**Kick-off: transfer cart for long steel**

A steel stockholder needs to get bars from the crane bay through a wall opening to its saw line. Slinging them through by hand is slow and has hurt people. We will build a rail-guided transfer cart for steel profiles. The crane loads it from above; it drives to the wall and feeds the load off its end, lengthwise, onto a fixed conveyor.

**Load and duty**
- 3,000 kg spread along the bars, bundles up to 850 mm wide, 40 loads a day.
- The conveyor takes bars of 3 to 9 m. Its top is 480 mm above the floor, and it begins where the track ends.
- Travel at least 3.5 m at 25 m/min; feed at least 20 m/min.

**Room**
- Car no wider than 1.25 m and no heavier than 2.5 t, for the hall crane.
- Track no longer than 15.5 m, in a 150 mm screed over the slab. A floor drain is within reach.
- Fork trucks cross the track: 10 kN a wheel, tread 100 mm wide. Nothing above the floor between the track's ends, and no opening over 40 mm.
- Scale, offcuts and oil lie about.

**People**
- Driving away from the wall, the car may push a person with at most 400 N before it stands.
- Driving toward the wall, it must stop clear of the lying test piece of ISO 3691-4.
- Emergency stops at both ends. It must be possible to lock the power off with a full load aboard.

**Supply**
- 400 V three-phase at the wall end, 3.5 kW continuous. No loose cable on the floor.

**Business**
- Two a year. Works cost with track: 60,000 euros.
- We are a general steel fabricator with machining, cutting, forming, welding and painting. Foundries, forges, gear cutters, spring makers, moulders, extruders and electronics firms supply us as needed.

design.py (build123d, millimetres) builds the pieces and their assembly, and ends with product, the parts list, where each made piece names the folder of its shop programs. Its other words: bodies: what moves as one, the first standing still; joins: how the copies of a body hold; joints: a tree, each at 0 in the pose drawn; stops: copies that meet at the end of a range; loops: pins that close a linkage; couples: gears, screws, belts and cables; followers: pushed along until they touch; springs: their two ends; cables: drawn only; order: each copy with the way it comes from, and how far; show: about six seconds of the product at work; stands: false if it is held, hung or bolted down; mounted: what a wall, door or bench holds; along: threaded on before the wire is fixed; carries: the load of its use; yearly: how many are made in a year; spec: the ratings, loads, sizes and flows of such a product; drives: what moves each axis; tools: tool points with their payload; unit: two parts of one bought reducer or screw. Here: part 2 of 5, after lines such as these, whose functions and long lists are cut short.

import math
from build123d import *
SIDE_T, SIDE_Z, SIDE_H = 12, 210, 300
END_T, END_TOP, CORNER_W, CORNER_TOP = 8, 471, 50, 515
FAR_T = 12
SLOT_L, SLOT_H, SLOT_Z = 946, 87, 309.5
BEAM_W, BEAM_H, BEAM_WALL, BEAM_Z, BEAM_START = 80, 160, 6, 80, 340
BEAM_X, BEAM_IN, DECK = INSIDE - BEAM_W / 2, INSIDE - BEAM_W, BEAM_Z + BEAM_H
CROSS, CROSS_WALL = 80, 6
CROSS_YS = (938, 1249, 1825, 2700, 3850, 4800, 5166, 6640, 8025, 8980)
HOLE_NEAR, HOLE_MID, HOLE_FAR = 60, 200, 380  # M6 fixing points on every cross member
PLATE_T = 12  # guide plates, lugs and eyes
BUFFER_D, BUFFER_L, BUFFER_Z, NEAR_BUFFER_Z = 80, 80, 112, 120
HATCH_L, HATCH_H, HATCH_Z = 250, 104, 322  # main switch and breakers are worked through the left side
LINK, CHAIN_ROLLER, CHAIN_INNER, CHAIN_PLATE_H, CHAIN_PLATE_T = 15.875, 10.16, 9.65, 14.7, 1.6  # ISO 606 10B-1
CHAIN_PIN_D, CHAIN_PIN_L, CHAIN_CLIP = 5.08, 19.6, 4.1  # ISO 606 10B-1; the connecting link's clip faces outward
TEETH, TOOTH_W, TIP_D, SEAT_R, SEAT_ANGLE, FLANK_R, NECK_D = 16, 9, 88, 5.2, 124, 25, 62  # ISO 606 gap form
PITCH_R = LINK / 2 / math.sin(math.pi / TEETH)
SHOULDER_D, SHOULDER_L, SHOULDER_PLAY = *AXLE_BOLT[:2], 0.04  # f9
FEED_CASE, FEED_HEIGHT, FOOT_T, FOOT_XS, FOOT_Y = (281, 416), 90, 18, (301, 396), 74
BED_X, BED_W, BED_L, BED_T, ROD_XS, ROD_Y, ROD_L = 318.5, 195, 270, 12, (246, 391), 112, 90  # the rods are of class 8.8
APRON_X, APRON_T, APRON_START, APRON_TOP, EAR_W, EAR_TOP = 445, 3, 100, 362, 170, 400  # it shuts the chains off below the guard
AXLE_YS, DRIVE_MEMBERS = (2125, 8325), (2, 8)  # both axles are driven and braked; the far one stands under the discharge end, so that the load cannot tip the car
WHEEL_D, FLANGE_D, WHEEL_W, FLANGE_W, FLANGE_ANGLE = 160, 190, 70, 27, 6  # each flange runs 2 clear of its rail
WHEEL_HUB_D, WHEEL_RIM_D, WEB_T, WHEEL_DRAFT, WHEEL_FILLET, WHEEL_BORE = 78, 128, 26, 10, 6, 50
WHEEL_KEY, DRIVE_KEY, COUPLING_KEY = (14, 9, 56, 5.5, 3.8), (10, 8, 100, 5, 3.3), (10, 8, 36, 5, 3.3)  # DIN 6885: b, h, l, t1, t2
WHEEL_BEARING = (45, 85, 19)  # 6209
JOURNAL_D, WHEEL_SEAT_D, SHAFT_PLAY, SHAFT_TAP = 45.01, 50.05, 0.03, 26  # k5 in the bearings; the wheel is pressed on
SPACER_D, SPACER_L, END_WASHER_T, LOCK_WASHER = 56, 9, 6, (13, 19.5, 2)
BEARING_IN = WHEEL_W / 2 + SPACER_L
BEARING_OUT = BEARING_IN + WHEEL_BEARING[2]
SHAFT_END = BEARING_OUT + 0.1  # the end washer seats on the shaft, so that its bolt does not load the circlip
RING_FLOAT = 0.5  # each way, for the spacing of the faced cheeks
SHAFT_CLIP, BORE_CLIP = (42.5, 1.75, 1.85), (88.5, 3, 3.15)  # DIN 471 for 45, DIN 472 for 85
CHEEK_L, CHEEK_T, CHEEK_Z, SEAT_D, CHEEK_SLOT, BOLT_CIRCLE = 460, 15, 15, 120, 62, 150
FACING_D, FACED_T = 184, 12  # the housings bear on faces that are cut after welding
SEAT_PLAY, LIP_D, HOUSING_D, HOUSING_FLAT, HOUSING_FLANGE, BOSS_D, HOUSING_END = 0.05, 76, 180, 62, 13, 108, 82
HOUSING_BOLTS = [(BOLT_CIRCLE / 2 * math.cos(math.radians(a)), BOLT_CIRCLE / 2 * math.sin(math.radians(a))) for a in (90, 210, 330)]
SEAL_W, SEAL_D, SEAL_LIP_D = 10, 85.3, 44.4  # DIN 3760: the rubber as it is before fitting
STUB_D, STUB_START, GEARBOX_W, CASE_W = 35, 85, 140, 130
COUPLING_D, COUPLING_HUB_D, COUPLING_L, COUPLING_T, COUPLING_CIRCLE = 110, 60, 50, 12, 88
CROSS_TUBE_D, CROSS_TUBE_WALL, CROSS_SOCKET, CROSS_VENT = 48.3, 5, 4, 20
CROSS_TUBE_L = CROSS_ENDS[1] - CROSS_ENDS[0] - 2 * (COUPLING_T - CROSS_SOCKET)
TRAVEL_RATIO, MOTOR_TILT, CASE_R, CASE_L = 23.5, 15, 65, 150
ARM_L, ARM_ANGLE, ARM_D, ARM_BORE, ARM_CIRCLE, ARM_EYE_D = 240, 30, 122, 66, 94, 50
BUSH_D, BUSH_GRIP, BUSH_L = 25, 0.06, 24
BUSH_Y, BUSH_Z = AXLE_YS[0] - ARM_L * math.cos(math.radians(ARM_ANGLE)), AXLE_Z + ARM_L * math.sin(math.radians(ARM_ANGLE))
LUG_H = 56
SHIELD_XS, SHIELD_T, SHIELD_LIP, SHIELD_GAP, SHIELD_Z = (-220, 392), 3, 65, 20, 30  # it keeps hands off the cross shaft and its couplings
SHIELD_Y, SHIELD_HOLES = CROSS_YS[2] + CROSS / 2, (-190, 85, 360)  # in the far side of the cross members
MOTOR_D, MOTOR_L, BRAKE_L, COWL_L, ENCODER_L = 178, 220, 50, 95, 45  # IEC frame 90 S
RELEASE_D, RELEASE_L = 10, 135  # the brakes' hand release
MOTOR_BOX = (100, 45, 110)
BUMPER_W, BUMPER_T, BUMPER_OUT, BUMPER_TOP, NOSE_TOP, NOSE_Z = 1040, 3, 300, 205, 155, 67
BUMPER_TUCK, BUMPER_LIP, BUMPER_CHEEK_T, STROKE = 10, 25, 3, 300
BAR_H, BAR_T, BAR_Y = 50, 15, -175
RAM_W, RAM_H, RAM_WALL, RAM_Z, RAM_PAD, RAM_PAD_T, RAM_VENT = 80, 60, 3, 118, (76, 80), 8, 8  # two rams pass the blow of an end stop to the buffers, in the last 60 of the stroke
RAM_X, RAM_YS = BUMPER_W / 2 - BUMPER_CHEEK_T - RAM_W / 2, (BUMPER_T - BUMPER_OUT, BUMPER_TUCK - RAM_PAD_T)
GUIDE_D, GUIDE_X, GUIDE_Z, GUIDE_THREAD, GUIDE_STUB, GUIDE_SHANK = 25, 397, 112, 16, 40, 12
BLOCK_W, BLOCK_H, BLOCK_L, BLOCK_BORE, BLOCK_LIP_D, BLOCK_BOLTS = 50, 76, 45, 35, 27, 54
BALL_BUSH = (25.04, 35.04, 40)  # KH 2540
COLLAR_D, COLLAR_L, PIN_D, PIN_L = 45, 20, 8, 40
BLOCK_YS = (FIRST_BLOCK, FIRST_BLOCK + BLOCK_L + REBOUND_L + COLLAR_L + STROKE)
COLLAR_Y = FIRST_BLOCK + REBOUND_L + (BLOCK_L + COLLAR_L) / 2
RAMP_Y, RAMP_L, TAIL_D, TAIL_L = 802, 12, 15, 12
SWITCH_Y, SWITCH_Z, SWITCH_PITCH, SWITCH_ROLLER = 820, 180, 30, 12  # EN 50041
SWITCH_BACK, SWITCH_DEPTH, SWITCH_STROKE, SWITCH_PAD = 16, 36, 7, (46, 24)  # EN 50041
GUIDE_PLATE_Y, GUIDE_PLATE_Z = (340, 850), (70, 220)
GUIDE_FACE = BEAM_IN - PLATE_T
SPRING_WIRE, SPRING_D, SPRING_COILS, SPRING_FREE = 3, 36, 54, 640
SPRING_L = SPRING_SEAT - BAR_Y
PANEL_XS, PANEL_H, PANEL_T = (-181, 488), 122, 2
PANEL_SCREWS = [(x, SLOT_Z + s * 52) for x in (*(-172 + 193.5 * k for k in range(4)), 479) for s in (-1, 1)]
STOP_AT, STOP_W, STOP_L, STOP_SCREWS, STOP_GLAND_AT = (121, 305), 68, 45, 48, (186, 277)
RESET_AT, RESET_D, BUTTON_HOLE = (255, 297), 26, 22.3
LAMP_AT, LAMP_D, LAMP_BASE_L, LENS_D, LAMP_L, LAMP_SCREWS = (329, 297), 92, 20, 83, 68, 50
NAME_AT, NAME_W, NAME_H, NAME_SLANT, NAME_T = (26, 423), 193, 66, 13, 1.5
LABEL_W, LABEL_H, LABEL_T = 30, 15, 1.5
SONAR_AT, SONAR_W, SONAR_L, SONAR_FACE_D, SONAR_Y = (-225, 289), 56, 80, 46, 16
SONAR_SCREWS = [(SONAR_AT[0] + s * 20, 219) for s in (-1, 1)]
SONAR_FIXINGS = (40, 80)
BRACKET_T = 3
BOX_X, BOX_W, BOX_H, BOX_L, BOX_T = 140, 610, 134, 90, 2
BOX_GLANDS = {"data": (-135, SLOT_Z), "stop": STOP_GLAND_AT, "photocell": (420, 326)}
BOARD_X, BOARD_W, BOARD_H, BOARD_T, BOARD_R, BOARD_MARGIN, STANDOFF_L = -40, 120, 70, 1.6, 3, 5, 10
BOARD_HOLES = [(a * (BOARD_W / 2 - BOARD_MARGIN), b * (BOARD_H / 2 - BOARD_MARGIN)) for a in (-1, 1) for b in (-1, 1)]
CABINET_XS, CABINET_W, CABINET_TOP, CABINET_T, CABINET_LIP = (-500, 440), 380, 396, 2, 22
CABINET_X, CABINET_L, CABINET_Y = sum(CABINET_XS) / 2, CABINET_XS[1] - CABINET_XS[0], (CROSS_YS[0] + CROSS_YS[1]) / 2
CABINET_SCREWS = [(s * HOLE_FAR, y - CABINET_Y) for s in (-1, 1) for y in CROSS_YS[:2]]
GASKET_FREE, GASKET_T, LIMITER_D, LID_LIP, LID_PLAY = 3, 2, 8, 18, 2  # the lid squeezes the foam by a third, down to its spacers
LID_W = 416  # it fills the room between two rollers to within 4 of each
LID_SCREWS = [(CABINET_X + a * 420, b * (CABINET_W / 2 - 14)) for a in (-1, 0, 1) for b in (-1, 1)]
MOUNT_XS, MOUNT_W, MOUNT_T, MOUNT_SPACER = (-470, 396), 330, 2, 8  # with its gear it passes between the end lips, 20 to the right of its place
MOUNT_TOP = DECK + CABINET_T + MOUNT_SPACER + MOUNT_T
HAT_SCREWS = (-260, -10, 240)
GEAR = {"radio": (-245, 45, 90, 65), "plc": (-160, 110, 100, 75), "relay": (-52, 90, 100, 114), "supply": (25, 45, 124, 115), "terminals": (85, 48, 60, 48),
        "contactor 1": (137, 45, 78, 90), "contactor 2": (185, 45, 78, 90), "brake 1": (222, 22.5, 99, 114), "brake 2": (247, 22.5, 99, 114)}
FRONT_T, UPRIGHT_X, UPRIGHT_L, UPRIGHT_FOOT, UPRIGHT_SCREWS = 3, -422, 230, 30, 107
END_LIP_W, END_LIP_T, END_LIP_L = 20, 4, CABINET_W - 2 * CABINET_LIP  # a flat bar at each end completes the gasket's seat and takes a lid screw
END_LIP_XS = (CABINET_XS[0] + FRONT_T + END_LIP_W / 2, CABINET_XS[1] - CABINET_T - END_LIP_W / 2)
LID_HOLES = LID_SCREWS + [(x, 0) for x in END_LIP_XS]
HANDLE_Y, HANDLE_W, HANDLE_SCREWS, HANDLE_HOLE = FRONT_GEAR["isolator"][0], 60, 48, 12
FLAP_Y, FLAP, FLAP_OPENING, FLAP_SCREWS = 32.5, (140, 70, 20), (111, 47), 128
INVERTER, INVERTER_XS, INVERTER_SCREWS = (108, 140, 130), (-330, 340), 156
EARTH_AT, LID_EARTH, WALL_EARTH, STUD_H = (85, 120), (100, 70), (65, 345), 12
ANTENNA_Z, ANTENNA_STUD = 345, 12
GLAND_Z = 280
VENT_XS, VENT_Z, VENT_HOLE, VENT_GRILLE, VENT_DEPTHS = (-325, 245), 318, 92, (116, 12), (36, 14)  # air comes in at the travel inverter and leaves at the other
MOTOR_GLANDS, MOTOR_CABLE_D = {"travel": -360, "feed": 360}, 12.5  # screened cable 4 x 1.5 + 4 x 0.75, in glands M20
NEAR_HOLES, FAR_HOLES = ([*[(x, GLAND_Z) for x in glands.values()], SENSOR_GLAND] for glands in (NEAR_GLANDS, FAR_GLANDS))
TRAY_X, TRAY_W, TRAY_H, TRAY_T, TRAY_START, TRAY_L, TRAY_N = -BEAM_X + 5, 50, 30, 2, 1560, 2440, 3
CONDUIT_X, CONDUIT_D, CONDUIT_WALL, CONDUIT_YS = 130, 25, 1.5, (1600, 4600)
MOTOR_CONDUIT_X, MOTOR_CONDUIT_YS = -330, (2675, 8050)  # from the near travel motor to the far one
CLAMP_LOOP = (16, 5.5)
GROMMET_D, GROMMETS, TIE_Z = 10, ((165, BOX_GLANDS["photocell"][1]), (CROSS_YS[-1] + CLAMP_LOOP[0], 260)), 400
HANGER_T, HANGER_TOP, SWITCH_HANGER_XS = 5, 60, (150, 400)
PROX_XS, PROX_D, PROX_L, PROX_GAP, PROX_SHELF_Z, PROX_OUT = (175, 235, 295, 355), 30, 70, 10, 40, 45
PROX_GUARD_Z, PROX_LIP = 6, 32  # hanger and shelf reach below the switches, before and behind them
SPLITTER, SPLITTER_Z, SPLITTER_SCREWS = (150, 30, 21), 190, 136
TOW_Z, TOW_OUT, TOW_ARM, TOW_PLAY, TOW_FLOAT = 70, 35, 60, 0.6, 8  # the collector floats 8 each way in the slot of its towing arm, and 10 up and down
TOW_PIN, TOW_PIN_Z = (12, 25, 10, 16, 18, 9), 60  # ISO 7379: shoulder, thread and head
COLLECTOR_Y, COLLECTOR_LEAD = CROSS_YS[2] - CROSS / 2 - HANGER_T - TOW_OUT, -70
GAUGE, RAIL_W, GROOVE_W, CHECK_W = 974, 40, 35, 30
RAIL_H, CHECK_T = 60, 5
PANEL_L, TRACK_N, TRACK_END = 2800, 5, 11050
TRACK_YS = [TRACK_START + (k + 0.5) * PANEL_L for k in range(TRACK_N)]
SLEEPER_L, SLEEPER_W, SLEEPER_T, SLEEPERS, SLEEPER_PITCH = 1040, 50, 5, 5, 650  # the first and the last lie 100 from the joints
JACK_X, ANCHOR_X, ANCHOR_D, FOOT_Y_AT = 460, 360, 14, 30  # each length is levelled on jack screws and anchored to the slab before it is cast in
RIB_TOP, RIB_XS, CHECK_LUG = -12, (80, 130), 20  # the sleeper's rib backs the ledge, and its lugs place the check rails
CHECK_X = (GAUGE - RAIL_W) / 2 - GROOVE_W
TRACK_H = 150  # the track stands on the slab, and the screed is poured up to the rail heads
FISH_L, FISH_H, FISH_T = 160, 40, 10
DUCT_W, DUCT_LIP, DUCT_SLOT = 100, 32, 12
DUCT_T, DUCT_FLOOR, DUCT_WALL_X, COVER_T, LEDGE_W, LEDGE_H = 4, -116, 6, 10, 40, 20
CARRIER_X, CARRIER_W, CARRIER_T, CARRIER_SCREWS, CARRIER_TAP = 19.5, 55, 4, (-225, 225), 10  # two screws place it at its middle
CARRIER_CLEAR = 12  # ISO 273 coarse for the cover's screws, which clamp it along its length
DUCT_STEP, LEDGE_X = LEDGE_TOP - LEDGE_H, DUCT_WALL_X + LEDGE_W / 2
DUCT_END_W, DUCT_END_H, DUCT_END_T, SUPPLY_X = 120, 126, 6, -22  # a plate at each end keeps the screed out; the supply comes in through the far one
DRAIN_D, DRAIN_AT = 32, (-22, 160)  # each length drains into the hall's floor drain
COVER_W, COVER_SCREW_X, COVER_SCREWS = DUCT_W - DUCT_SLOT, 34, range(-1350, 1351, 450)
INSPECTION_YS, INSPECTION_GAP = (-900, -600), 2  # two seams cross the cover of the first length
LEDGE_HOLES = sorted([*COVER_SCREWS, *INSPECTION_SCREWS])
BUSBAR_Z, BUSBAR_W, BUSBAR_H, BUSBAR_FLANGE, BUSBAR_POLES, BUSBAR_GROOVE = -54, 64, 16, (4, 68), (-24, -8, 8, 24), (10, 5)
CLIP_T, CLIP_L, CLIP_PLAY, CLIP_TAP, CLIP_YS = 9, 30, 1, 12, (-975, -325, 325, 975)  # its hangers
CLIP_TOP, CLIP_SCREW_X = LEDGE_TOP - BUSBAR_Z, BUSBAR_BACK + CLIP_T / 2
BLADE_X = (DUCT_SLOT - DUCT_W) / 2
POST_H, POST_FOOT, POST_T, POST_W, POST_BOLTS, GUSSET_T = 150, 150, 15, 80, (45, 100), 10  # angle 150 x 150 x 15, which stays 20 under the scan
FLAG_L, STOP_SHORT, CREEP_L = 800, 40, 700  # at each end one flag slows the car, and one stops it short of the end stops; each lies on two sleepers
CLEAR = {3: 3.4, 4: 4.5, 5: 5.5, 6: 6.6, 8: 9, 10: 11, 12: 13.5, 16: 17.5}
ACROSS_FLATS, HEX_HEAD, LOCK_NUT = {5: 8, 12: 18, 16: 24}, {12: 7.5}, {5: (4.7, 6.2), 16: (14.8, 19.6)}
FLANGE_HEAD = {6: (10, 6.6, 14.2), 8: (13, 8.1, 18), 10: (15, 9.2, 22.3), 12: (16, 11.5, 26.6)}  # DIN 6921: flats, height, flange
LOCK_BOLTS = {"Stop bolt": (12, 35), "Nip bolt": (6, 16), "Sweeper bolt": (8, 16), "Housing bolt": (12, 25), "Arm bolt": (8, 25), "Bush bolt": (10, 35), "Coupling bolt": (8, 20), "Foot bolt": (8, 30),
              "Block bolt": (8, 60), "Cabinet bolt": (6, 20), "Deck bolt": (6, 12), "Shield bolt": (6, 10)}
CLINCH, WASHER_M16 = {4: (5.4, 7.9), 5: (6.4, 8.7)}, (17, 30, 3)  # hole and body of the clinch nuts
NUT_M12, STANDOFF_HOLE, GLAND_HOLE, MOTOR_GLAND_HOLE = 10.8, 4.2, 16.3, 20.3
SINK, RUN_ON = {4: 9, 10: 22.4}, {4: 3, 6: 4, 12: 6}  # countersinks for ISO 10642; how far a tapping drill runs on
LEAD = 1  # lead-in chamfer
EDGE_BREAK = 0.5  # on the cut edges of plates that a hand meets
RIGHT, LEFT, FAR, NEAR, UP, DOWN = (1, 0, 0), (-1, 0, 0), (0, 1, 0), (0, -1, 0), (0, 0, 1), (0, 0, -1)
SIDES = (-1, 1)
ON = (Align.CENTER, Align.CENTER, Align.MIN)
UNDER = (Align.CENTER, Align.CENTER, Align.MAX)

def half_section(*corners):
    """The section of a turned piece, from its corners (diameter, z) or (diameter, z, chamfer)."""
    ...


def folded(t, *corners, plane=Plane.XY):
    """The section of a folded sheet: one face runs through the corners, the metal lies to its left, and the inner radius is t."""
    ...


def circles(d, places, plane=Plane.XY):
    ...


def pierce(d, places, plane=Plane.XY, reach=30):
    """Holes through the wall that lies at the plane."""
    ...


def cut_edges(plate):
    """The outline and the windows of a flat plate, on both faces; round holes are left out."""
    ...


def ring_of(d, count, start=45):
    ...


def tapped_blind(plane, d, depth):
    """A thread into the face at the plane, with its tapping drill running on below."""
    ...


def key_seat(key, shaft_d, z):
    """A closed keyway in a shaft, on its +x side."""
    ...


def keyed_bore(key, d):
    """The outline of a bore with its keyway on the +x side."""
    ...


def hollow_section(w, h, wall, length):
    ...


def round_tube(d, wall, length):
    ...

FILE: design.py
def make_chain(span, links):
    """A closed loop round two chain wheels, at the origin and at x = span."""
    half = [(PITCH_R * math.sin(2 * math.pi * k / TEETH), -PITCH_R * math.cos(2 * math.pi * k / TEETH)) for k in range(TEETH // 2)]
    run = [(span * k / links, -PITCH_R) for k in range(links)] + [(span + x, y) for x, y in half]
    pins = [Vector(p) for p in run + [(span - x, -y) for x, y in run]]
    plates = [Location((a + b) / 2, math.degrees(math.atan2((b - a).Y, (b - a).X))) for a, b in zip(pins, pins[1:] + pins[:1])]
    with BuildPart() as chain:
        extrude(circles(CHAIN_ROLLER, pins), CHAIN_INNER / 2, both=True)
        for layer in (0, 1):
            with BuildSketch(*[Plane.XY.offset(s * (CHAIN_INNER / 2 + (layer + 0.5) * CHAIN_PLATE_T)) for s in SIDES]):
                with Locations(*plates[layer::2]):
                    SlotCenterToCenter(LINK, CHAIN_PLATE_H - layer)
            extrude(amount=CHAIN_PLATE_T / 2, both=True)
        extrude(circles(CHAIN_PIN_D, pins), CHAIN_PIN_L / 2, both=True)
        extrude(circles(CHAIN_PIN_D, pins[5:7]), CHAIN_PIN_L / 2 + CHAIN_CLIP)
        with BuildSketch(Plane.XY.offset(CHAIN_INNER / 2 + 2 * CHAIN_PLATE_T)):
            with Locations(plates[5]):
                SlotCenterToCenter(LINK, CHAIN_ROLLER)
        extrude(amount=CHAIN_PLATE_T)
    return chain.part


ROD_HOLES = [(x - BED_X, s * ROD_Y) for x in ROD_XS for s in SIDES]
FOOT_HOLES = [(x - BED_X, s * FOOT_Y) for x in FOOT_XS for s in SIDES]


def make_motor_shelf():
    with BuildPart() as shelf:
        with BuildSketch():
            RectangleRounded(BED_W, CROSS_YS[6] - CROSS_YS[5] + CROSS / 2, 6)
        extrude(amount=PLATE_T)
        pierce(12, ROD_HOLES)
    return shelf.part


def make_motor_bed():
    with BuildPart() as bed:
        with BuildSketch():
            RectangleRounded(BED_W, BED_L, 10)
        extrude(amount=BED_T)
        pierce(CLEAR[12], ROD_HOLES)
        pierce(8, FOOT_HOLES)
    return bed.part


# ================================================================ wheel sets: z points outward from the middle of the wheel
def wheel_recess(s, past=0):
    """The cast hollow between hub and rim, on side s; it runs out past the face."""
    depth = (WHEEL_W - WEB_T) / 2
    lean = lambda z: (z - WHEEL_W / 2) * math.tan(math.radians(WHEEL_DRAFT))
    low, high = WHEEL_W / 2 - depth, WHEEL_W / 2 + past
    with BuildSketch(Plane.XZ) as recess:
        Polygon(*[(r, s * z) for r, z in ((WHEEL_HUB_D / 2 - lean(high), high), (WHEEL_HUB_D / 2 - lean(low), low), (WHEEL_RIM_D / 2 + lean(low), low), (WHEEL_RIM_D / 2 + lean(high), high))][::s], align=None)
        fillet(recess.vertices().group_by(Axis.Y)[0 if s > 0 else -1], WHEEL_FILLET)
    return recess.sketch


def make_wheel():
    half = WHEEL_W / 2
    root = FLANGE_W - half
    crest = root - (FLANGE_D - WHEEL_D) / 2 * math.tan(math.radians(FLANGE_ANGLE))
    with BuildPart() as wheel:
        revolve(half_section((WHEEL_BORE, -half, LEAD), (FLANGE_D, -half, 2), (FLANGE_D, crest, 3), (WHEEL_D, root), (WHEEL_D, half, 2), (WHEEL_BORE, half, LEAD)), Axis.Z)
        for s in SIDES:
            revolve(wheel_recess(s), Axis.Z, mode=Mode.SUBTRACT)
        extrude(keyed_bore(WHEEL_KEY, WHEEL_BORE), WHEEL_W, both=True, mode=Mode.SUBTRACT)
    return wheel.part


def driven_shaft(stub, keys):
    groove_d, _, groove_w = SHAFT_CLIP
    end, d = 1 - STUB_START - stub, STUB_D - SHAFT_PLAY
    with BuildPart() as shaft:
        revolve(half_section((0, end), (d, end, LEAD), (d, -STUB_START), (JOURNAL_D, -STUB_START, LEAD), (JOURNAL_D, -BEARING_OUT - groove_w), (groove_d, -BEARING_OUT - groove_w),
                             (groove_d, -BEARING_OUT), (JOURNAL_D, -BEARING_OUT), (JOURNAL_D, -WHEEL_W / 2), (WHEEL_SEAT_D, -WHEEL_W / 2, LEAD), (WHEEL_SEAT_D, WHEEL_W / 2, LEAD),
                             (JOURNAL_D, WHEEL_W / 2), (JOURNAL_D, SHAFT_END, LEAD), (0, SHAFT_END)), Axis.Z)
        key_seat(WHEEL_KEY, WHEEL_BORE, 0)
        for key, z in keys:
            key_seat(key, STUB_D, z)
        tapped_blind(Plane.XY.offset(SHAFT_END), 12, SHAFT_TAP)
    return shaft.part


LONG_KEYS = ((DRIVE_KEY, -STUB_START - GEARBOX_W / 2), (COUPLING_KEY, -STUB_START - GEARBOX_W - COUPLING_L / 2))
SHORT_KEYS = ((COUPLING_KEY, -STUB_START - COUPLING_L / 2),)


def make_gearbox_shaft():
    return driven_shaft(GEARBOX_W + COUPLING_L, LONG_KEYS)


def make_coupled_shaft():
    return driven_shaft(COUPLING_L, SHORT_KEYS)


def make_wheel_spacer():
    bore = WHEEL_BEARING[0] + 0.2
    with BuildPart() as spacer:
        revolve(half_section((bore, 0, 0.5), (SPACER_D, 0, 0.5), (SPACER_D, SPACER_L, 0.5), (bore, SPACER_L, 0.5)), Axis.Z)
    return spacer.part


def make_end_washer():
    with BuildPart() as washer:
        revolve(half_section((CLEAR[12], 0), (SPACER_D, 0, 0.5), (SPACER_D, END_WASHER_T, 0.5), (CLEAR[12], END_WASHER_T)), Axis.Z)
    return washer.part


FLANGE_FACE, HOUSING_LIP, HOUSING_GROOVE = BEAM_W / 2 + FACED_T, BEARING_IN - RING_FLOAT, BEARING_OUT + RING_FLOAT


def make_bearing_housing():
    """Its spigot sits in the cheek; the lowest of its three flats clears the floor."""
    bore, (groove_d, _, groove_w) = WHEEL_BEARING[1], BORE_CLIP
    spigot, top = SEAT_D - SEAT_PLAY, FLANGE_FACE + HOUSING_FLANGE
    with BuildPart() as housing:
        revolve(half_section((LIP_D, BEAM_W / 2), (spigot, BEAM_W / 2, LEAD), (spigot, FLANGE_FACE), (HOUSING_D, FLANGE_FACE), (HOUSING_D, top, LEAD), (BOSS_D, top), (BOSS_D, HOUSING_END, 2),
                             (bore, HOUSING_END, LEAD), (bore, HOUSING_GROOVE + groove_w), (groove_d, HOUSING_GROOVE + groove_w), (groove_d, HOUSING_GROOVE), (bore, HOUSING_GROOVE), (bore, HOUSING_LIP), (LIP_D, HOUSING_LIP)), Axis.Z)
        with BuildSketch():
            with PolarLocations(HOUSING_FLAT, 3, start_angle=30):
                Rectangle(HOUSING_D, HOUSING_D, align=(Align.MIN, Align.CENTER))
        extrude(amount=top, mode=Mode.SUBTRACT)
        pierce(CLEAR[12], HOUSING_BOLTS, Plane.XY.offset(top))
    return housing.part


COUPLING_BOLTS = ring_of(COUPLING_CIRCLE, 4)


def make_cross_flange():
    """z = 0 bears on the coupling; the tube is welded into the socket."""
    floor = COUPLING_T - CROSS_SOCKET
    with BuildPart() as flange:
        revolve(half_section((CROSS_VENT, 0), (COUPLING_D, 0, LEAD), (COUPLING_D, COUPLING_T, LEAD), (CROSS_TUBE_D + 0.3, COUPLING_T, LEAD), (CROSS_TUBE_D + 0.3, floor), (CROSS_VENT, floor)), Axis.Z)
        pierce(CLEAR[8], COUPLING_BOLTS)
    return flange.part


def make_cross_tube():
    return round_tube(CROSS_TUBE_D, CROSS_TUBE_WALL, CROSS_TUBE_L)


ARM_BOLTS = ring_of(ARM_CIRCLE, 4)


def make_torque_arm():
    lean = math.asin((ARM_D - ARM_EYE_D) / 2 / ARM_L)
    touch = lambda x, d, s: (x + d / 2 * math.sin(lean), s * d / 2 * math.cos(lean))
    with BuildPart() as arm:
        with BuildSketch():
            with BuildLine():
                ThreePointArc(touch(0, ARM_D, 1), (-ARM_D / 2, 0), touch(0, ARM_D, -1))
                ThreePointArc(touch(ARM_L, ARM_EYE_D, -1), (ARM_L + ARM_EYE_D / 2, 0), touch(ARM_L, ARM_EYE_D, 1))
                for s in SIDES:
                    Line(touch(0, ARM_D, s), touch(ARM_L, ARM_EYE_D, s))
            make_face()
            Circle(ARM_BORE / 2, mode=Mode.SUBTRACT)
        extrude(amount=PLATE_T)
        pierce(CLEAR[8], ARM_BOLTS)
        pierce(BUSH_D, [(ARM_L, 0)])
    return arm.part


def make_torque_lug():
    with BuildPart() as lug:
        with BuildSketch():
            Rectangle(BUSH_Y - CROSS_YS[2] - CROSS / 2, LUG_H, align=(Align.MAX, Align.CENTER))
            Circle(LUG_H / 2)
        extrude(amount=PLATE_T)
        pierce(10, [(0, 0)])
    return lug.part


def make_shaft_shield():
    """y = 0 lies on its cross member. Unbolted, it slides back and bares the couplings."""
    roof, skirt = DECK - CROSS, AXLE_YS[0] + COUPLING_D / 2 + SHIELD_GAP - SHIELD_Y
    with BuildPart() as shield:
        extrude(folded(SHIELD_T, (0, roof + SHIELD_LIP), (0, roof), (skirt, roof), (skirt, SHIELD_Z), plane=Plane.YZ.offset(SHIELD_XS[0])), SHIELD_XS[1] - SHIELD_XS[0], dir=RIGHT)
        pierce(CLEAR[6], [(x, DECK - CROSS / 2) for x in SHIELD_HOLES], Plane.XZ)
    return shield.part


# ================================================================ bumper
HOOD = ((BUMPER_TUCK, BUMPER_TOP - BUMPER_LIP), (BUMPER_TUCK, BUMPER_TOP), (-BUMPER_OUT, NOSE_TOP), (-BUMPER_OUT, NOSE_Z), (BUMPER_LIP - BUMPER_OUT, NOSE_Z))


def make_bumper_hood():
    """x is the car's y, and y is up."""
    with BuildPart() as hood:
        extrude(folded(BUMPER_T, *HOOD), BUMPER_W / 2, both=True)
    return hood.part


def make_bumper_cheek():
    slope = math.atan2(BUMPER_TOP - NOSE_TOP, BUMPER_OUT + BUMPER_TUCK)
    under = lambda y: NOSE_TOP + (y + BUMPER_OUT) * math.tan(slope) - BUMPER_T / math.cos(slope)
    near, far, low = BUMPER_T - BUMPER_OUT, BUMPER_TUCK - BUMPER_T, NOSE_Z + BUMPER_T
    with BuildPart() as cheek:
        with BuildSketch() as outline:
            Polygon((near, low), (far, low), (far, under(far)), (near, under(near)), align=None)
            fillet(outline.vertices(), 1.5 * BUMPER_T)
        extrude(amount=BUMPER_CHEEK_T)
    return cheek.part


def make_buffer_ram():
    return hollow_section(RAM_W, RAM_H, RAM_WALL, RAM_YS[1] - RAM_YS[0])


def make_ram_pad():
    with BuildPart() as pad:
        with BuildSketch():
            RectangleRounded(*RAM_PAD, 6)
            Circle(RAM_VENT / 2, mode=Mode.SUBTRACT)
        extrude(amount=RAM_PAD_T)
    return pad.part


BAR_L = 2 * RAM_X - RAM_W


def make_bumper_bar():
    """Its wide holes let the rods find the spacing of their bushes before the nuts are tightened."""
    with BuildPart() as bar:
        Box(BAR_L, BAR_H, BAR_T, align=ON)
        pierce(CLEAR[GUIDE_THREAD], [(s * GUIDE_X, 0) for s in SIDES])
    return bar.part


def make_guide_rod():
    """z = 0 is the shoulder that bears on the bar; the cone at the tail lifts the switch."""
    ramp = RAMP_Y - BAR_Y
    with BuildPart() as rod:
        revolve(half_section((0, -GUIDE_STUB), (GUIDE_THREAD, -GUIDE_STUB, 1.5), (GUIDE_THREAD, 0), (GUIDE_D, 0, 0.5),
                             (GUIDE_D, ramp), (TAIL_D, ramp + RAMP_L), (TAIL_D, ramp + RAMP_L + TAIL_L, LEAD), (0, ramp + RAMP_L + TAIL_L)), Axis.Z)
        pierce(PIN_D, [(0, COLLAR_Y - BAR_Y)], Plane.XZ)
    return rod.part


def make_stop_collar():
    bore, half = GUIDE_D + 0.1, COLLAR_L / 2
    with BuildPart() as collar:
        revolve(half_section((bore, -half, 0.5), (COLLAR_D, -half, 0.5), (COLLAR_D, half, 0.5), (bore, half, 0.5)), Axis.Z)
        pierce(PIN_D, [(0, 0)], Plane.XZ)
    return collar.part


BLOCK_BACK = GUIDE_FACE - GUIDE_X


def make_guide_block():
    """The rod runs along z; the face at +x lies on the guide plate, and the ball bush stops on the lip at -z."""
    with BuildPart() as block:
        with Locations((BLOCK_BACK - BLOCK_W / 2, 0)):
            Box(BLOCK_W, BLOCK_H, BLOCK_L)
        with Locations((0, 0, BLOCK_L / 2)):
            CounterBoreHole(BLOCK_LIP_D / 2, BLOCK_BORE / 2, BALL_BUSH[2])
        chamfer(block.edges().filter_by(GeomType.CIRCLE).sort_by(Axis.Z)[-1], 0.5)
        pierce(CLEAR[8], [(s * BLOCK_BOLTS / 2, 0) for s in SIDES], Plane.YZ)
    return block.part


BLOCK_HOLES = [(y, GUIDE_Z + s * BLOCK_BOLTS / 2) for y in BLOCK_YS for s in SIDES]
SWITCH_HOLES = [(SWITCH_Y + s * SWITCH_PITCH / 2, SWITCH_Z) for s in SIDES]


def make_guide_plate():
    (y0, y1), (z0, z1) = GUIDE_PLATE_Y, GUIDE_PLATE_Z
    with BuildPart() as plate:
        with BuildSketch():
            with Locations((y0, z0)):
                RectangleRounded(y1 - y0, z1 - z0, 6, align=Align.MIN)
        extrude(amount=PLATE_T)
        pierce(8, BLOCK_HOLES)
        pierce(5, SWITCH_HOLES)
    return plate.part


PAD_T, PAD_HOLES = BLOCK_BACK - SWITCH_BACK, [(s * SWITCH_PITCH / 2, 0) for s in SIDES]


def make_switch_pad():
    """It sets the switch's roller over the crest of the rod."""
    with BuildPart() as pad:
        with BuildSketch():
            RectangleRounded(*SWITCH_PAD, 3)
        extrude(amount=PAD_T)
        pierce(CLEAR[5], PAD_HOLES)
    return pad.part


def make_bumper_spring():
    return round_tube(SPRING_D, SPRING_WIRE, SPRING_L)


# ================================================================ control end
STOP_FIXINGS = [(STOP_AT[0] + s * STOP_SCREWS / 2, STOP_AT[1] + s * STOP_SCREWS / 2) for s in SIDES]
LAMP_FIXINGS = [(LAMP_AT[0] + s * LAMP_SCREWS / 2, LAMP_AT[1]) for s in SIDES]


def make_control_panel():
    with BuildPart() as panel:
        with BuildSketch():
            with Locations((sum(PANEL_XS) / 2, SLOT_Z)):
                RectangleRounded(PANEL_XS[1] - PANEL_XS[0], PANEL_H, 2)
        extrude(amount=PANEL_T)
        pierce(CLEAR[5], PANEL_SCREWS)
        pierce(CLEAR[4], STOP_FIXINGS + LAMP_FIXINGS)
        pierce(BUTTON_HOLE, [RESET_AT])
        pierce(12.3, [STOP_GLAND_AT, LAMP_AT])
    return panel.part


def make_name_plate():
    with BuildPart() as plate:
        with BuildSketch() as outline:
            Polygon(*[(a * NAME_W / 2 + b * NAME_SLANT / 2, b * NAME_H / 2) for a, b in ((-1, -1), (1, -1), (1, 1), (-1, 1))], align=None)
            fillet(outline.vertices(), 1.5)
        extrude(amount=NAME_T)
    return plate.part


def make_label():
    with BuildPart() as label:
        with BuildSketch():
            RectangleRounded(LABEL_W, LABEL_H, 1)
        extrude(amount=LABEL_T)
    return label.part


SONAR_SEAT = SONAR_AT[1] - SONAR_W / 2


def make_sensor_bracket():
    with BuildPart() as bracket:
        extrude(folded(BRACKET_T, (SONAR_Y + SONAR_L, SONAR_SEAT), (END_T, SONAR_SEAT), (END_T, SIDE_Z), plane=Plane.YZ), SONAR_W / 2, both=True)
        pierce(CLEAR[5], [(x - SONAR_AT[0], z) for x, z in SONAR_SCREWS], Plane.XZ)
        pierce(CLEAR[5], [(0, y) for y in SONAR_FIXINGS], Plane.XY.offset(SONAR_SEAT))
    return bracket.part


def make_control_box():
    """A folded pan; z = 0 is the outside of its back, and its rim is welded behind the end plate."""
    w, h, bend = BOX_W / 2, BOX_H / 2, 2 * BOX_T
    with BuildPart() as box:
        extrude(folded(BOX_T, (-h, BOX_L), (-h, 0), (h, 0), (h, BOX_L), plane=Plane.YZ), w - bend - 1, both=True)
        extrude(folded(BOX_T, (-w, BOX_L), (-w, 0), (w, 0), (w, BOX_L), plane=Plane.XZ), h - bend - 1, both=True)
        pierce(GLAND_HOLE, [(x - BOX_X, z - SLOT_Z) for x, z in BOX_GLANDS.values()])
        pierce(STANDOFF_HOLE, [(BOARD_X - BOX_X + x, y) for x, y in BOARD_HOLES])
    return box.part


def make_signal_board():
    with BuildPart() as board:
        with BuildSketch():
            RectangleRounded(BOARD_W, BOARD_H, BOARD_R)
        extrude(amount=BOARD_T)
        pierce(3.2, BOARD_HOLES)
    return board.part

# ================================================================ cabinet and cable ways
def make_cabinet():
    """Floor, long walls and their lips in one sheet; x and z are the car's."""
    w, lip = CABINET_W / 2, CABINET_W / 2 - CABINET_LIP
    corners = ((-lip, CABINET_TOP), (-w, CABINET_TOP), (-w, DECK), (w, DECK), (w, CABINET_TOP), (lip, CABINET_TOP))
    with BuildPart() as cabinet:
        extrude(folded(CABINET_T, *corners, plane=Plane.YZ.offset(CABINET_X)), CABINET_L / 2, both=True)
        pierce(CLEAR[6], CABINET_SCREWS, Plane.XY.offset(DECK))
        pierce(CLINCH[5][0], LID_SCREWS, Plane.XY.offset(CABINET_TOP))
        pierce(GLAND_HOLE, NEAR_HOLES + [(GEAR["radio"][0], ANTENNA_Z)], Plane.XZ.offset(w))
        pierce(GLAND_HOLE, FAR_HOLES, Plane.XZ.offset(-w))
        pierce(MOTOR_GLAND_HOLE, [(x, GLAND_Z) for x in MOTOR_GLANDS.values()], Plane.XZ.offset(-w))
        for s, x in zip(SIDES, VENT_XS):
            with BuildSketch(Plane.XZ.offset(-s * w)):
                with Locations((x, VENT_Z)):
                    RectangleRounded(VENT_HOLE, VENT_HOLE, 1)
            extrude(amount=2 * CABINET_T, both=True, mode=Mode.SUBTRACT)
    return cabinet.part


def cabinet_section():
    """It fills the cabinet's section up to the top of the lips."""
    w, h = CABINET_W - 2 * CABINET_T, CABINET_TOP - DECK - 2 * CABINET_T
    with BuildSketch() as section:
        with Locations((0, DECK + CABINET_T)):
            RectangleRounded(w, h, 1.5 * CABINET_T, align=(Align.CENTER, Align.MIN))
        with Locations((0, CABINET_TOP)):
            Rectangle(CABINET_W - 2 * CABINET_LIP - 1, CABINET_T, align=(Align.CENTER, Align.MAX))
    return section.sketch


def make_cabinet_end():
    with BuildPart() as end:
        extrude(cabinet_section(), CABINET_T)
    return end.part


def make_cabinet_lip():
    """z = 0 is flush with the lips of the long walls."""
    with BuildPart() as lip:
        Box(END_LIP_W, END_LIP_L, END_LIP_T, align=UNDER)
        pierce(5, [(0, 0)])
    return lip.part


HANDLE_FIXINGS = [(HANDLE_Y + s * HANDLE_SCREWS / 2, HATCH_Z + s * HANDLE_SCREWS / 2) for s in SIDES]
FLAP_FIXINGS = [(FLAP_Y + s * FLAP_SCREWS / 2, HATCH_Z) for s in SIDES]


def make_cabinet_front():
    """The left end, behind the hatch in the side plate; x is the car's y."""
    with BuildPart() as front:
        extrude(cabinet_section(), FRONT_T)
        with BuildSketch():
            with Locations((FLAP_Y, HATCH_Z)):
                RectangleRounded(*FLAP_OPENING, 2)
        extrude(amount=FRONT_T, mode=Mode.SUBTRACT)
        pierce(HANDLE_HOLE, [(HANDLE_Y, HATCH_Z)])
        pierce(4, HANDLE_FIXINGS + FLAP_FIXINGS)
    return front.part


UPRIGHT_FEET = [(UPRIGHT_X + UPRIGHT_FOOT - 10, s * UPRIGHT_SCREWS) for s in SIDES]
UPRIGHT_HOLES = [(s * UPRIGHT_SCREWS, HATCH_Z) for s in SIDES]


def make_breaker_bracket():
    """It holds main switch and breakers toward the cabinet's front."""
    with BuildPart() as bracket:
        extrude(folded(BRACKET_T, (UPRIGHT_X, HATCH_Z + 22), (UPRIGHT_X, MOUNT_TOP), (UPRIGHT_X + UPRIGHT_FOOT, MOUNT_TOP), plane=Plane.XZ), UPRIGHT_L / 2, both=True)
        pierce(CLEAR[4], UPRIGHT_FEET, Plane.XY.offset(MOUNT_TOP))
        pierce(4, UPRIGHT_HOLES, Plane.YZ.offset(UPRIGHT_X))
    return bracket.part


def make_lid_gasket():
    """Self-adhesive; it lies on the four lips with all its width."""
    with BuildPart() as gasket:
        with BuildSketch():
            with Locations((CABINET_X, 0)):
                Rectangle(CABINET_L, CABINET_W - 4 * CABINET_T)
            with Locations((sum(END_LIP_XS) / 2, 0)):
                RectangleRounded(END_LIP_XS[1] - END_LIP_XS[0] - END_LIP_W, END_LIP_L, 1, mode=Mode.SUBTRACT)
        extrude(amount=GASKET_FREE)
        pierce(LIMITER_D + 0.2, LID_HOLES)
    return gasket.part


def make_cabinet_lid():
    """z = 0 is its top."""
    w = LID_W / 2
    with BuildPart() as lid:
        extrude(folded(CABINET_T, (w, -LID_LIP), (w, 0), (-w, 0), (-w, -LID_LIP), plane=Plane.YZ.offset(CABINET_X)), CABINET_L / 2 + LID_PLAY, both=True)
        pierce(CLEAR[5], LID_HOLES)
    return lid.part


INVERTER_FEET = [(x, s * INVERTER_SCREWS / 2) for x in INVERTER_XS for s in SIDES]
MOUNT_M4 = [(x, 0) for x in HAT_SCREWS] + INVERTER_FEET + UPRIGHT_FEET


def make_mounting_plate():
    with BuildPart() as plate:
        with BuildSketch():
            with Locations((sum(MOUNT_XS) / 2, 0)):
                RectangleRounded(MOUNT_XS[1] - MOUNT_XS[0], MOUNT_W, 5)
        extrude(amount=MOUNT_T)
        pierce(CLEAR[6], CABINET_SCREWS)
        pierce(CLINCH[4][0], MOUNT_M4)
        pierce(CLINCH[5][0], [EARTH_AT])
    return plate.part


def make_cable_tray():
    with BuildPart() as tray:
        with BuildSketch():
            Rectangle(TRAY_W, TRAY_H, align=(Align.CENTER, Align.MIN))
            with Locations((0, TRAY_T)):
                Rectangle(TRAY_W - 2 * TRAY_T, TRAY_H, align=(Align.CENTER, Align.MIN), mode=Mode.SUBTRACT)
        extrude(amount=TRAY_L / 2, both=True)
    return tray.part


def make_conduit():
    return round_tube(CONDUIT_D, CONDUIT_WALL, CONDUIT_YS[1] - CONDUIT_YS[0])


def make_motor_conduit():
    return round_tube(CONDUIT_D, CONDUIT_WALL, MOTOR_CONDUIT_YS[1] - MOTOR_CONDUIT_YS[0])


def make_collector_hanger():
    """It hooks over a cross member, whose middle is y = 0, and tows the collector by the slot in its arm."""
    face, slot = -CROSS / 2, TOW_PIN[0] + TOW_PLAY
    with BuildPart() as hanger:
        extrude(folded(HANGER_T, (face - HANGER_T - TOW_ARM, TOW_Z), (face, TOW_Z), (face, DECK), (face + HANGER_TOP, DECK), plane=Plane.YZ), HOLE_NEAR + 18, both=True)
        pierce(CLEAR[6], [(s * HOLE_NEAR, 0) for s in SIDES], Plane.XY.offset(DECK))
        with BuildSketch(Plane.XY.offset(TOW_Z)):
            with Locations((BLADE_X, COLLECTOR_Y - CROSS_YS[2])):
                SlotCenterToCenter(2 * TOW_FLOAT, slot)
        extrude(amount=HANGER_T, mode=Mode.SUBTRACT)
    return hanger.part


PROX_X = sum(PROX_XS) / len(PROX_XS)
SPLITTER_HOLES = [(PROX_X + s * SPLITTER_SCREWS / 2, SPLITTER_Z) for s in SIDES]


def make_switch_hanger():
    """It hooks over a cross member too, and reaches down behind the four travel switches."""
    face = -CROSS / 2
    with BuildPart() as hanger:
        extrude(folded(HANGER_T, (face, PROX_GUARD_Z), (face, DECK), (face + HANGER_TOP, DECK), plane=Plane.YZ.offset(SWITCH_HANGER_XS[0])), SWITCH_HANGER_XS[1] - SWITCH_HANGER_XS[0], dir=RIGHT)
        pierce(CLEAR[6], [(HOLE_MID, 0), (HOLE_FAR, 0)], Plane.XY.offset(DECK))
        pierce(4, SPLITTER_HOLES, Plane.XZ.offset(CROSS / 2))
    return hanger.part


def make_switch_shelf():
    """It holds the switches, at y = 0, and its lip guards them from the front."""
    with BuildPart() as shelf:
        extrude(folded(HANGER_T, (-PROX_LIP, PROX_GUARD_Z), (-PROX_LIP, PROX_SHELF_Z), (PROX_OUT, PROX_SHELF_Z), plane=Plane.YZ.offset(SWITCH_HANGER_XS[0])), SWITCH_HANGER_XS[1] - SWITCH_HANGER_XS[0], dir=RIGHT)
        pierce(PROX_D + 0.5, [(x, 0) for x in PROX_XS], Plane.XY.offset(PROX_SHELF_Z), 10)
    return shelf.part


# ================================================================ track: sections run along z, y is up
def bar(w, h, length):
    with BuildPart() as piece:
        Box(w, h, length)
    return piece.part


def make_rail():
    return bar(RAIL_W, RAIL_H, PANEL_L)


END_RAIL_HOLES, END_RAIL_TAP = [PANEL_L / 2 - POST_FOOT + y for y in POST_BOLTS], 26


def make_end_rail():
    with BuildPart() as rail:
        Box(RAIL_W, RAIL_H, PANEL_L)
        for z in END_RAIL_HOLES:
            tapped_blind(Plane((0, RAIL_H / 2, z), z_dir=FAR), 12, END_RAIL_TAP)
    return rail.part


def angle_section(w, h, t):
    with BuildSketch() as section:
        Polygon((0, 0), (w, 0), (w, t), (t, t), (t, h), (0, h), align=None)
    return section.sketch


def make_check_rail():
    with BuildPart() as rail:
        extrude(angle_section(CHECK_W, RAIL_H, CHECK_T), PANEL_L / 2, both=True)
    return rail.part


def make_end_stop():
    with BuildPart() as stop:
        extrude(angle_section(POST_FOOT, POST_H, POST_T), POST_W / 2, both=True)
        pierce(CLEAR[12], [(x, 0) for x in POST_BOLTS], Plane.XZ)
    return stop.part


def make_stop_gusset():
    with BuildPart() as gusset:
        with BuildSketch():
            Polygon((POST_T, POST_T + GUSSET_T), (POST_T + GUSSET_T, POST_T), (POST_FOOT, POST_T), (POST_FOOT, POST_T + GUSSET_T), (POST_T + GUSSET_T, POST_H), (POST_T, POST_H), align=None)
        extrude(amount=GUSSET_T)
    return gusset.part


JACK_HOLES, ANCHOR_HOLES = ([(s * x, FOOT_Y_AT) for s in SIDES] for x in (JACK_X, ANCHOR_X))


def make_sleeper():
    """A web with a foot, as it lies in the track; it carries the rails and cradles the duct."""
    end, left, right, wall = SLEEPER_L / 2, -DUCT_W / 2 - DUCT_T, DUCT_W / 2 + DUCT_T, DUCT_WALL_X + DUCT_T
    floor, step, lug = DUCT_FLOOR - DUCT_T, DUCT_STEP - DUCT_T, CHECK_X - CHECK_T - CHECK_LUG / 2
    with BuildPart() as sleeper:
        extrude(folded(SLEEPER_T, (0, RIB_TOP), (0, -TRACK_H), (SLEEPER_W, -TRACK_H), plane=Plane.YZ), end, both=True)
        with BuildSketch(Plane.XZ):
            Polygon((-end, 0), (-end, -RAIL_H), (left, -RAIL_H), (left, floor), (wall, floor), (wall, step - DUCT_T), (wall + DUCT_T, step), (right, step), (right, RIB_TOP),
                    (RIB_XS[0], RIB_TOP), (RIB_XS[1], -RAIL_H), (end, -RAIL_H), (end, 0), align=None)
            with Locations(*[(s * lug, -RAIL_H) for s in SIDES]):
                Rectangle(CHECK_LUG, RAIL_H + RIB_TOP, align=(Align.CENTER, Align.MIN), mode=Mode.SUBTRACT)
        extrude(amount=SLEEPER_T, both=True, mode=Mode.SUBTRACT)
        pierce(12, JACK_HOLES, Plane.XY.offset(-TRACK_H))
        pierce(ANCHOR_D, ANCHOR_HOLES, Plane.XY.offset(-TRACK_H))
    return sleeper.part


def make_fishplate():
    return bar(FISH_T, FISH_H, FISH_L)


def make_station_flag():
    return bar(RAIL_W, RAIL_H, FLAG_L)


def make_duct():
    """The left lip, its wall and the floor of the sump."""
    w = DUCT_W / 2
    with BuildPart() as duct:
        extrude(folded(DUCT_T, (DUCT_WALL_X, DUCT_FLOOR), (-w, DUCT_FLOOR), (-w, 0), (-w - DUCT_LIP, 0)), PANEL_L / 2, both=True)
        pierce(DRAIN_D, [DRAIN_AT], Plane.XZ.offset(-DUCT_FLOOR))
    return duct.part


def make_duct_side():
    """The right lip, the step in which the ledge lies on the screed, and the wall behind the conductor rail."""
    w = DUCT_W / 2
    with BuildPart() as side:
        extrude(folded(DUCT_T, (w + DUCT_LIP, 0), (w, 0), (w, DUCT_STEP), (DUCT_WALL_X, DUCT_STEP), (DUCT_WALL_X, DUCT_FLOOR - DUCT_T)), PANEL_L / 2, both=True)
    return side.part


def duct_end(glands=()):
    with BuildPart() as end:
        with BuildSketch():
            RectangleRounded(DUCT_END_W, DUCT_END_H, 2, align=(Align.CENTER, Align.MAX))
            if glands:
                with Locations(*glands):
                    Circle(8, mode=Mode.SUBTRACT)
        extrude(amount=DUCT_END_T)
    return end.part


SUPPLY_HOLES = [(SUPPLY_X, BUSBAR_Z)]


def make_duct_end():
    return duct_end()


def make_supply_end():
    return duct_end(SUPPLY_HOLES)


def make_ledge():
    """z runs toward the near end."""
    with BuildPart() as ledge:
        Box(LEDGE_W, LEDGE_H, PANEL_L)
        pierce(10, [(COVER_SCREW_X - LEDGE_X, -y) for y in LEDGE_HOLES], Plane.XZ)
        for y in CARRIER_SCREWS:
            tapped_blind(Plane((0, LEDGE_H / 2, -y), z_dir=FAR), 4, CARRIER_TAP)
    return ledge.part


CARRIER_HOLES = [*[(CLIP_SCREW_X, y) for y in CLIP_YS], *[(LEDGE_X, y) for y in CARRIER_SCREWS]]


def make_rail_carrier():
    """x is the track's, and z = 0 its top; the cover's screws pass through it."""
    with BuildPart() as carrier:
        with Locations((CARRIER_X, 0)):
            Box(CARRIER_W, PANEL_L, CARRIER_T, align=UNDER)
        pierce(CARRIER_CLEAR, [(COVER_SCREW_X, y) for y in LEDGE_HOLES])
        with Locations(*CARRIER_HOLES):
            CounterSinkHole(CLEAR[4] / 2, SINK[4] / 2, counter_sink_angle=90)
    return carrier.part


def cover_holes(start, end, screws):
    return [(COVER_SCREW_X - DUCT_SLOT / 2, y) for y in screws if start < y < end]


def duct_cover(start, end, screws):
    """y = 0 is the middle of its length of track."""
    with BuildPart() as cover:
        with Locations((0, (start + end) / 2)):
            Box(COVER_W, end - start, COVER_T, align=UNDER)
        chamfer(cut_edges(cover), EDGE_BREAK)
        with Locations(*cover_holes(start, end, screws)):
            CounterSinkHole(CLEAR[10] / 2, SINK[10] / 2, counter_sink_angle=90)
    return cover.part


SEAMS = [y - TRACK_YS[0] for y in INSPECTION_YS]
COVERS = {"Duct cover": (-PANEL_L / 2, PANEL_L / 2, COVER_SCREWS), "Bay cover": (-PANEL_L / 2, SEAMS[0], LEDGE_HOLES),
          "Inspection cover": (SEAMS[0] + INSPECTION_GAP, SEAMS[1] - INSPECTION_GAP, LEDGE_HOLES), "Short cover": (SEAMS[1], PANEL_L / 2, LEDGE_HOLES)}


def make_duct_cover():
    return duct_cover(*COVERS["Duct cover"])


def make_bay_cover():
    return duct_cover(*COVERS["Bay cover"])


def make_inspection_cover():
    return duct_cover(*COVERS["Inspection cover"])


def make_short_cover():
    return duct_cover(*COVERS["Short cover"])


# ================================================================ bought: fasteners, bearings and seals
def revolved(*corners):
    with BuildPart() as piece:
        revolve(half_section(*corners), Axis.Z)
    return piece.part


def make_ring(bore, d, length):
    return revolved((bore, 0), (d, 0), (d, length), (bore, length))


def make_hex_bolt(d, length):
    with BuildPart() as bolt:
        with BuildSketch():
            RegularPolygon(ACROSS_FLATS[d] / 2, 6, major_radius=False)
        extrude(amount=HEX_HEAD[d])
        Cylinder(d / 2, length, align=UNDER)
    return bolt.part


def make_lock_bolt(name):
    d, length = LOCK_BOLTS[name]
    flats, high, flange = FLANGE_HEAD[d]
    with BuildPart() as bolt:
        with BuildSketch():
            RegularPolygon(flats / 2, 6, major_radius=False)
        extrude(amount=high)
        revolve(half_section((0, -length), (d, -length), (d, 0), (flange, 0), (flange, 0.15 * d), (0, 0.15 * d)), Axis.Z)
    return bolt.part


def make_shoulder_screw(sizes):
    """z = 0 is the foot of its shoulder."""
    d, length, thread_d, thread_l, head_d, head = sizes
    with BuildPart() as screw:
        revolve(half_section((0, -thread_l), (thread_d, -thread_l), (thread_d, 0), (d - SHOULDER_PLAY, 0, 0.3), (d - SHOULDER_PLAY, length), (head_d, length), (head_d, length + head, LEAD), (0, length + head)), Axis.Z)
        with BuildSketch(Plane.XY.offset(length + head)):
            RegularPolygon(d / 4, 6, major_radius=False)
        extrude(amount=-5, mode=Mode.SUBTRACT)
    return screw.part


def make_screw(kind, d, length):
    """A "cap", "button", "pan" or "flat" (countersunk) head."""
    head_d, high = {"cap": {3: (5.5, 3), 4: (7, 4), 5: (8.5, 5)}, "button": {5: (9.5, 2.75), 6: (10.5, 3.3)},
                    "pan": {3: (5.6, 2.4), 4: (8, 3.1), 5: (9.5, 3.7)}, "flat": {4: (8.96, 0), 10: (22.4, 0)}}[kind][d]
    head = {"cap": [(d, 0), (head_d, 0), (head_d, high)], "flat": [(d, (d - head_d) / 2), (head_d, 0)]}.get(kind, [(d, 0), (head_d, 0), (head_d, 0.3 * high), (0.55 * head_d, high)])
    with BuildPart() as screw:
        revolve(half_section((0, -length), (d, -length), *head, (0, high)), Axis.Z)
        with BuildSketch(Plane.XY.offset(high)):
            RegularPolygon(0.3 * d, 6, major_radius=False)
        extrude(amount=-0.4 * d, mode=Mode.SUBTRACT)
    return screw.part


def make_nut(d, flats, high):
    with BuildPart() as nut:
        with BuildSketch():
            RegularPolygon(flats / 2, 6, major_radius=False)
            Circle(d / 2, mode=Mode.SUBTRACT)
        extrude(amount=high)
    return nut.part


def make_lock_nut(d):
    flats, (steel, high) = ACROSS_FLATS[d], LOCK_NUT[d]
    with BuildPart() as nut:
        add(make_nut(d, flats, steel))
        revolve(half_section((d, steel), (0.94 * flats, steel), (0.8 * flats, high), (d, high)), Axis.Z)
    return nut.part


def make_clinch_nut(d):
    hole, body = CLINCH[d]
    return revolved((d, -0.9), (hole, -0.9), (hole, 0), (body, 0), (body, 2), (d, 2))


def make_circlip(bore, d, t):
    with BuildPart() as clip:
        with BuildSketch():
            Circle(d / 2)
            Circle(bore / 2, mode=Mode.SUBTRACT)
            Rectangle(d, d / 8, align=(Align.MIN, Align.CENTER), mode=Mode.SUBTRACT)
        extrude(amount=t)
    return clip.part


def make_key(key):
    """z = 0 lies on the floor of its seat."""
    with BuildPart() as bar_key:
        with BuildSketch():
            SlotOverall(key[2], key[0])
        extrude(amount=key[1])
    return bar_key.part


def make_gland(d):
    bore, flats, dome, high = {12: (6.6, 15, 16.7, 22), 16: (10, 19, 21.2, 25), 20: (13, 24, 26, 28)}[d]
    with BuildPart() as gland:
        revolve(half_section((bore, -8), (d, -8), (d, 5.5), (dome, 5.5), (dome, high, 3), (bore, high)), Axis.Z)
        add(make_nut(d, flats, 3.5))
    return gland.part


def make_end_cap():
    d = SEAL_D
    return revolved((d - 4, 0), (d, 0, 0.5), (d, SEAL_W), (0, SEAL_W), (0, SEAL_W - 2), (d - 4, SEAL_W - 2))


def make_shaft_seal():
    bore, d = SEAL_LIP_D, SEAL_D
    return revolved((d - 4, 0), (d, 0, 0.5), (d, SEAL_W), (bore + 2, SEAL_W), (bore, 3), (bore + 5, 1), (bore + 7, SEAL_W - 2), (d - 4, SEAL_W - 2))


def make_conduit_bush():
    """It keeps the cable off the sawn edge."""
    bore = CONDUIT_D - 2 * CONDUIT_WALL
    return revolved((bore - 3, -12), (bore + 0.5, -12, 0.5), (bore + 0.5, 0), (CONDUIT_D, 0), (CONDUIT_D, 3, 0.5), (bore - 3, 3, 1))


def make_grommet():
    """It is pushed in by its tapered end, whose bead springs out behind the sheet."""
    return revolved((4, -2), (GROMMET_D + 4, -2), (GROMMET_D + 4, 0), (GROMMET_D, 0), (GROMMET_D, APRON_T), (GROMMET_D + 1, APRON_T), (GROMMET_D - 2, APRON_T + 3), (4, APRON_T + 3))


def make_cable_clamp():
    """The cable runs along x."""
    with BuildPart() as clamp:
        with BuildSketch(Plane.YZ):
            with Locations((-8, 0)):
                Rectangle(CLAMP_LOOP[0] + 8, 1, align=Align.MIN)
            with Locations(CLAMP_LOOP):
                RectangleRounded(2 * CLAMP_LOOP[1], 2 * CLAMP_LOOP[1], 4)
                Circle(4, mode=Mode.SUBTRACT)
        extrude(amount=7.5, both=True)
        pierce(CLEAR[6], [(0, 0)])
    return clamp.part


def make_tie_mount():
    """With its tie, which holds a cable along y."""
    with BuildPart() as mount:
        Box(19, 19, 2, align=ON)
        Box(7, 3.5, 8.5, align=ON)
        pierce(4.4, [(0, 5)], Plane.XZ)
    return mount.part


def make_buffer():
    return revolved((0, -FAR_T), (12, -FAR_T), (12, 0), (BUFFER_D, 0), (BUFFER_D, BUFFER_L, 8), (0, BUFFER_L))


def make_coupling():
    """Half of a crowned gear coupling; z = 0 is its flange's face."""
    with BuildPart() as coupling:
        revolve(half_section((0, 0), (COUPLING_D, 0, LEAD), (COUPLING_D, COUPLING_T, LEAD), (72, COUPLING_T), (72, 32, 3), (COUPLING_HUB_D, 32), (COUPLING_HUB_D, COUPLING_L, LEAD), (0, COUPLING_L)), Axis.Z)
        extrude(keyed_bore(COUPLING_KEY, STUB_D), COUPLING_L, mode=Mode.SUBTRACT)
        pierce(8, COUPLING_BOLTS, reach=COUPLING_T)
    return coupling.part


# ================================================================ bought: gearmotors. A motor's z = 0 is its flange, and it runs toward +z
def make_motor(length):
    """Finned frame with stator and terminal box."""
    w, high, long = MOTOR_BOX
    with BuildPart() as motor:
        with BuildSketch(Plane.XY.offset(30)):
            with PolarLocations(70, 24, start_angle=7.5):
                Rectangle(MOTOR_D / 2 - 71, 3, align=(Align.MIN, Align.CENTER))
        extrude(amount=length - 45)
        revolve(half_section((0, 0), (160, 0), (160, 12), (146, 12), (146, length - 12), (MOTOR_D - 3, length - 12), (MOTOR_D - 3, length), (0, length)), Axis.Z)
        with BuildSketch(Plane.XZ.offset(-60)):
            with Locations((0, length / 2)):
                RectangleRounded(w, long, 10)
        extrude(amount=60 - MOTOR_D / 2 - high)
        revolve(half_section((0, 0), (25.1, 0), (25.1, 20), (130, 20), (130, 50), (91, 50), (91, length - 50), (130, length - 50), (130, length - 20), (25.1, length - 20), (25.1, length), (0, length)), Axis.Z, mode=Mode.SUBTRACT)
    return motor.part


def make_rotor(length, nose, tail):
    """Shaft with pinion, cage, brake disc and fan."""
    fan = length + BRAKE_L + 10
    with BuildPart() as rotor:
        revolve(half_section((0, -nose), (24, -nose), (32, 20 - nose), (25, 20 - nose), (25, 20.2), (34, 20.2), (34, 50), (90, 50), (90, length - 50), (34, length - 50), (34, length - 20.2), (25, length - 20.2),
                             (25, length + 0.3), (104, length + 0.3), (104, length + 9), (25, length + 9), (25, fan), (150, fan), (150, fan + 3), (40, fan + 3), (40, fan + 25), (12, fan + 25), (12, fan + 25 + tail), (0, fan + 25 + tail)), Axis.Z)
        with BuildSketch(Plane.XY.offset(fan + 3)):
            with PolarLocations(30, 7):
                Rectangle(44, 2, align=(Align.MIN, Align.CENTER))
        extrude(amount=20)
    return rotor.part


def make_brake():
    with BuildPart() as brake:
        revolve(half_section((108, 0), (130, 0), (130, BRAKE_L, 3), (32, BRAKE_L), (32, 9.3), (108, 9.3)), Axis.Z)
        extrude(circles(RELEASE_D, [(0, BRAKE_L / 2)], Plane.XZ.offset(-60)), 60 - RELEASE_L)
    return brake.part


def make_fan_cowl():
    with BuildPart() as cowl:
        revolve(half_section((MOTOR_D - 3, -10), (MOTOR_D, -10), (MOTOR_D, COWL_L, 8), (14, COWL_L), (14, COWL_L - 1.5), (MOTOR_D - 3, COWL_L - 1.5, 7)), Axis.Z)
        with BuildSketch(Plane.XY.offset(COWL_L)):
            with PolarLocations(56, 16):
                Rectangle(40, 8)
        extrude(amount=-2, mode=Mode.SUBTRACT)
        with BuildSketch(Plane.XZ):
            with Locations((0, BRAKE_L / 2)):
                SlotOverall(3 * RELEASE_D, RELEASE_D + 2, rotation=90)
        extrude(amount=-MOTOR_D, mode=Mode.SUBTRACT)
    return cowl.part


def make_encoder():
    return revolved((12.1, 0), (58, 0), (58, ENCODER_L, 2), (0, ENCODER_L), (0, 30), (12.1, 30))


def make_bevel_case():
    """The output runs along z, and the motor stands on +x."""
    with BuildPart() as case:
        with BuildSketch():
            Circle(CASE_R)
            Rectangle(CASE_L - 12, 2 * CASE_R, align=(Align.MIN, Align.CENTER))
        extrude(amount=CASE_W / 2, both=True)
        chamfer(case.edges().filter_by(Plane.XY), 3)
        extrude(circles(160, [(0, 0)], Plane.YZ.offset(CASE_L)), -12)
        Cylinder(CASE_R - 7, CASE_W - 40, mode=Mode.SUBTRACT)
        Cylinder(25.05, CASE_W, mode=Mode.SUBTRACT)
        extrude(circles(70, [(0, 0)], Plane.YZ), CASE_L, mode=Mode.SUBTRACT)
        pierce(8, CASE_BOLTS, Plane.XY.offset(CASE_W / 2), 16)
    return case.part


CASE_BOLTS = ring_of(ARM_CIRCLE, 4, 45 - ARM_ANGLE - MOTOR_TILT)
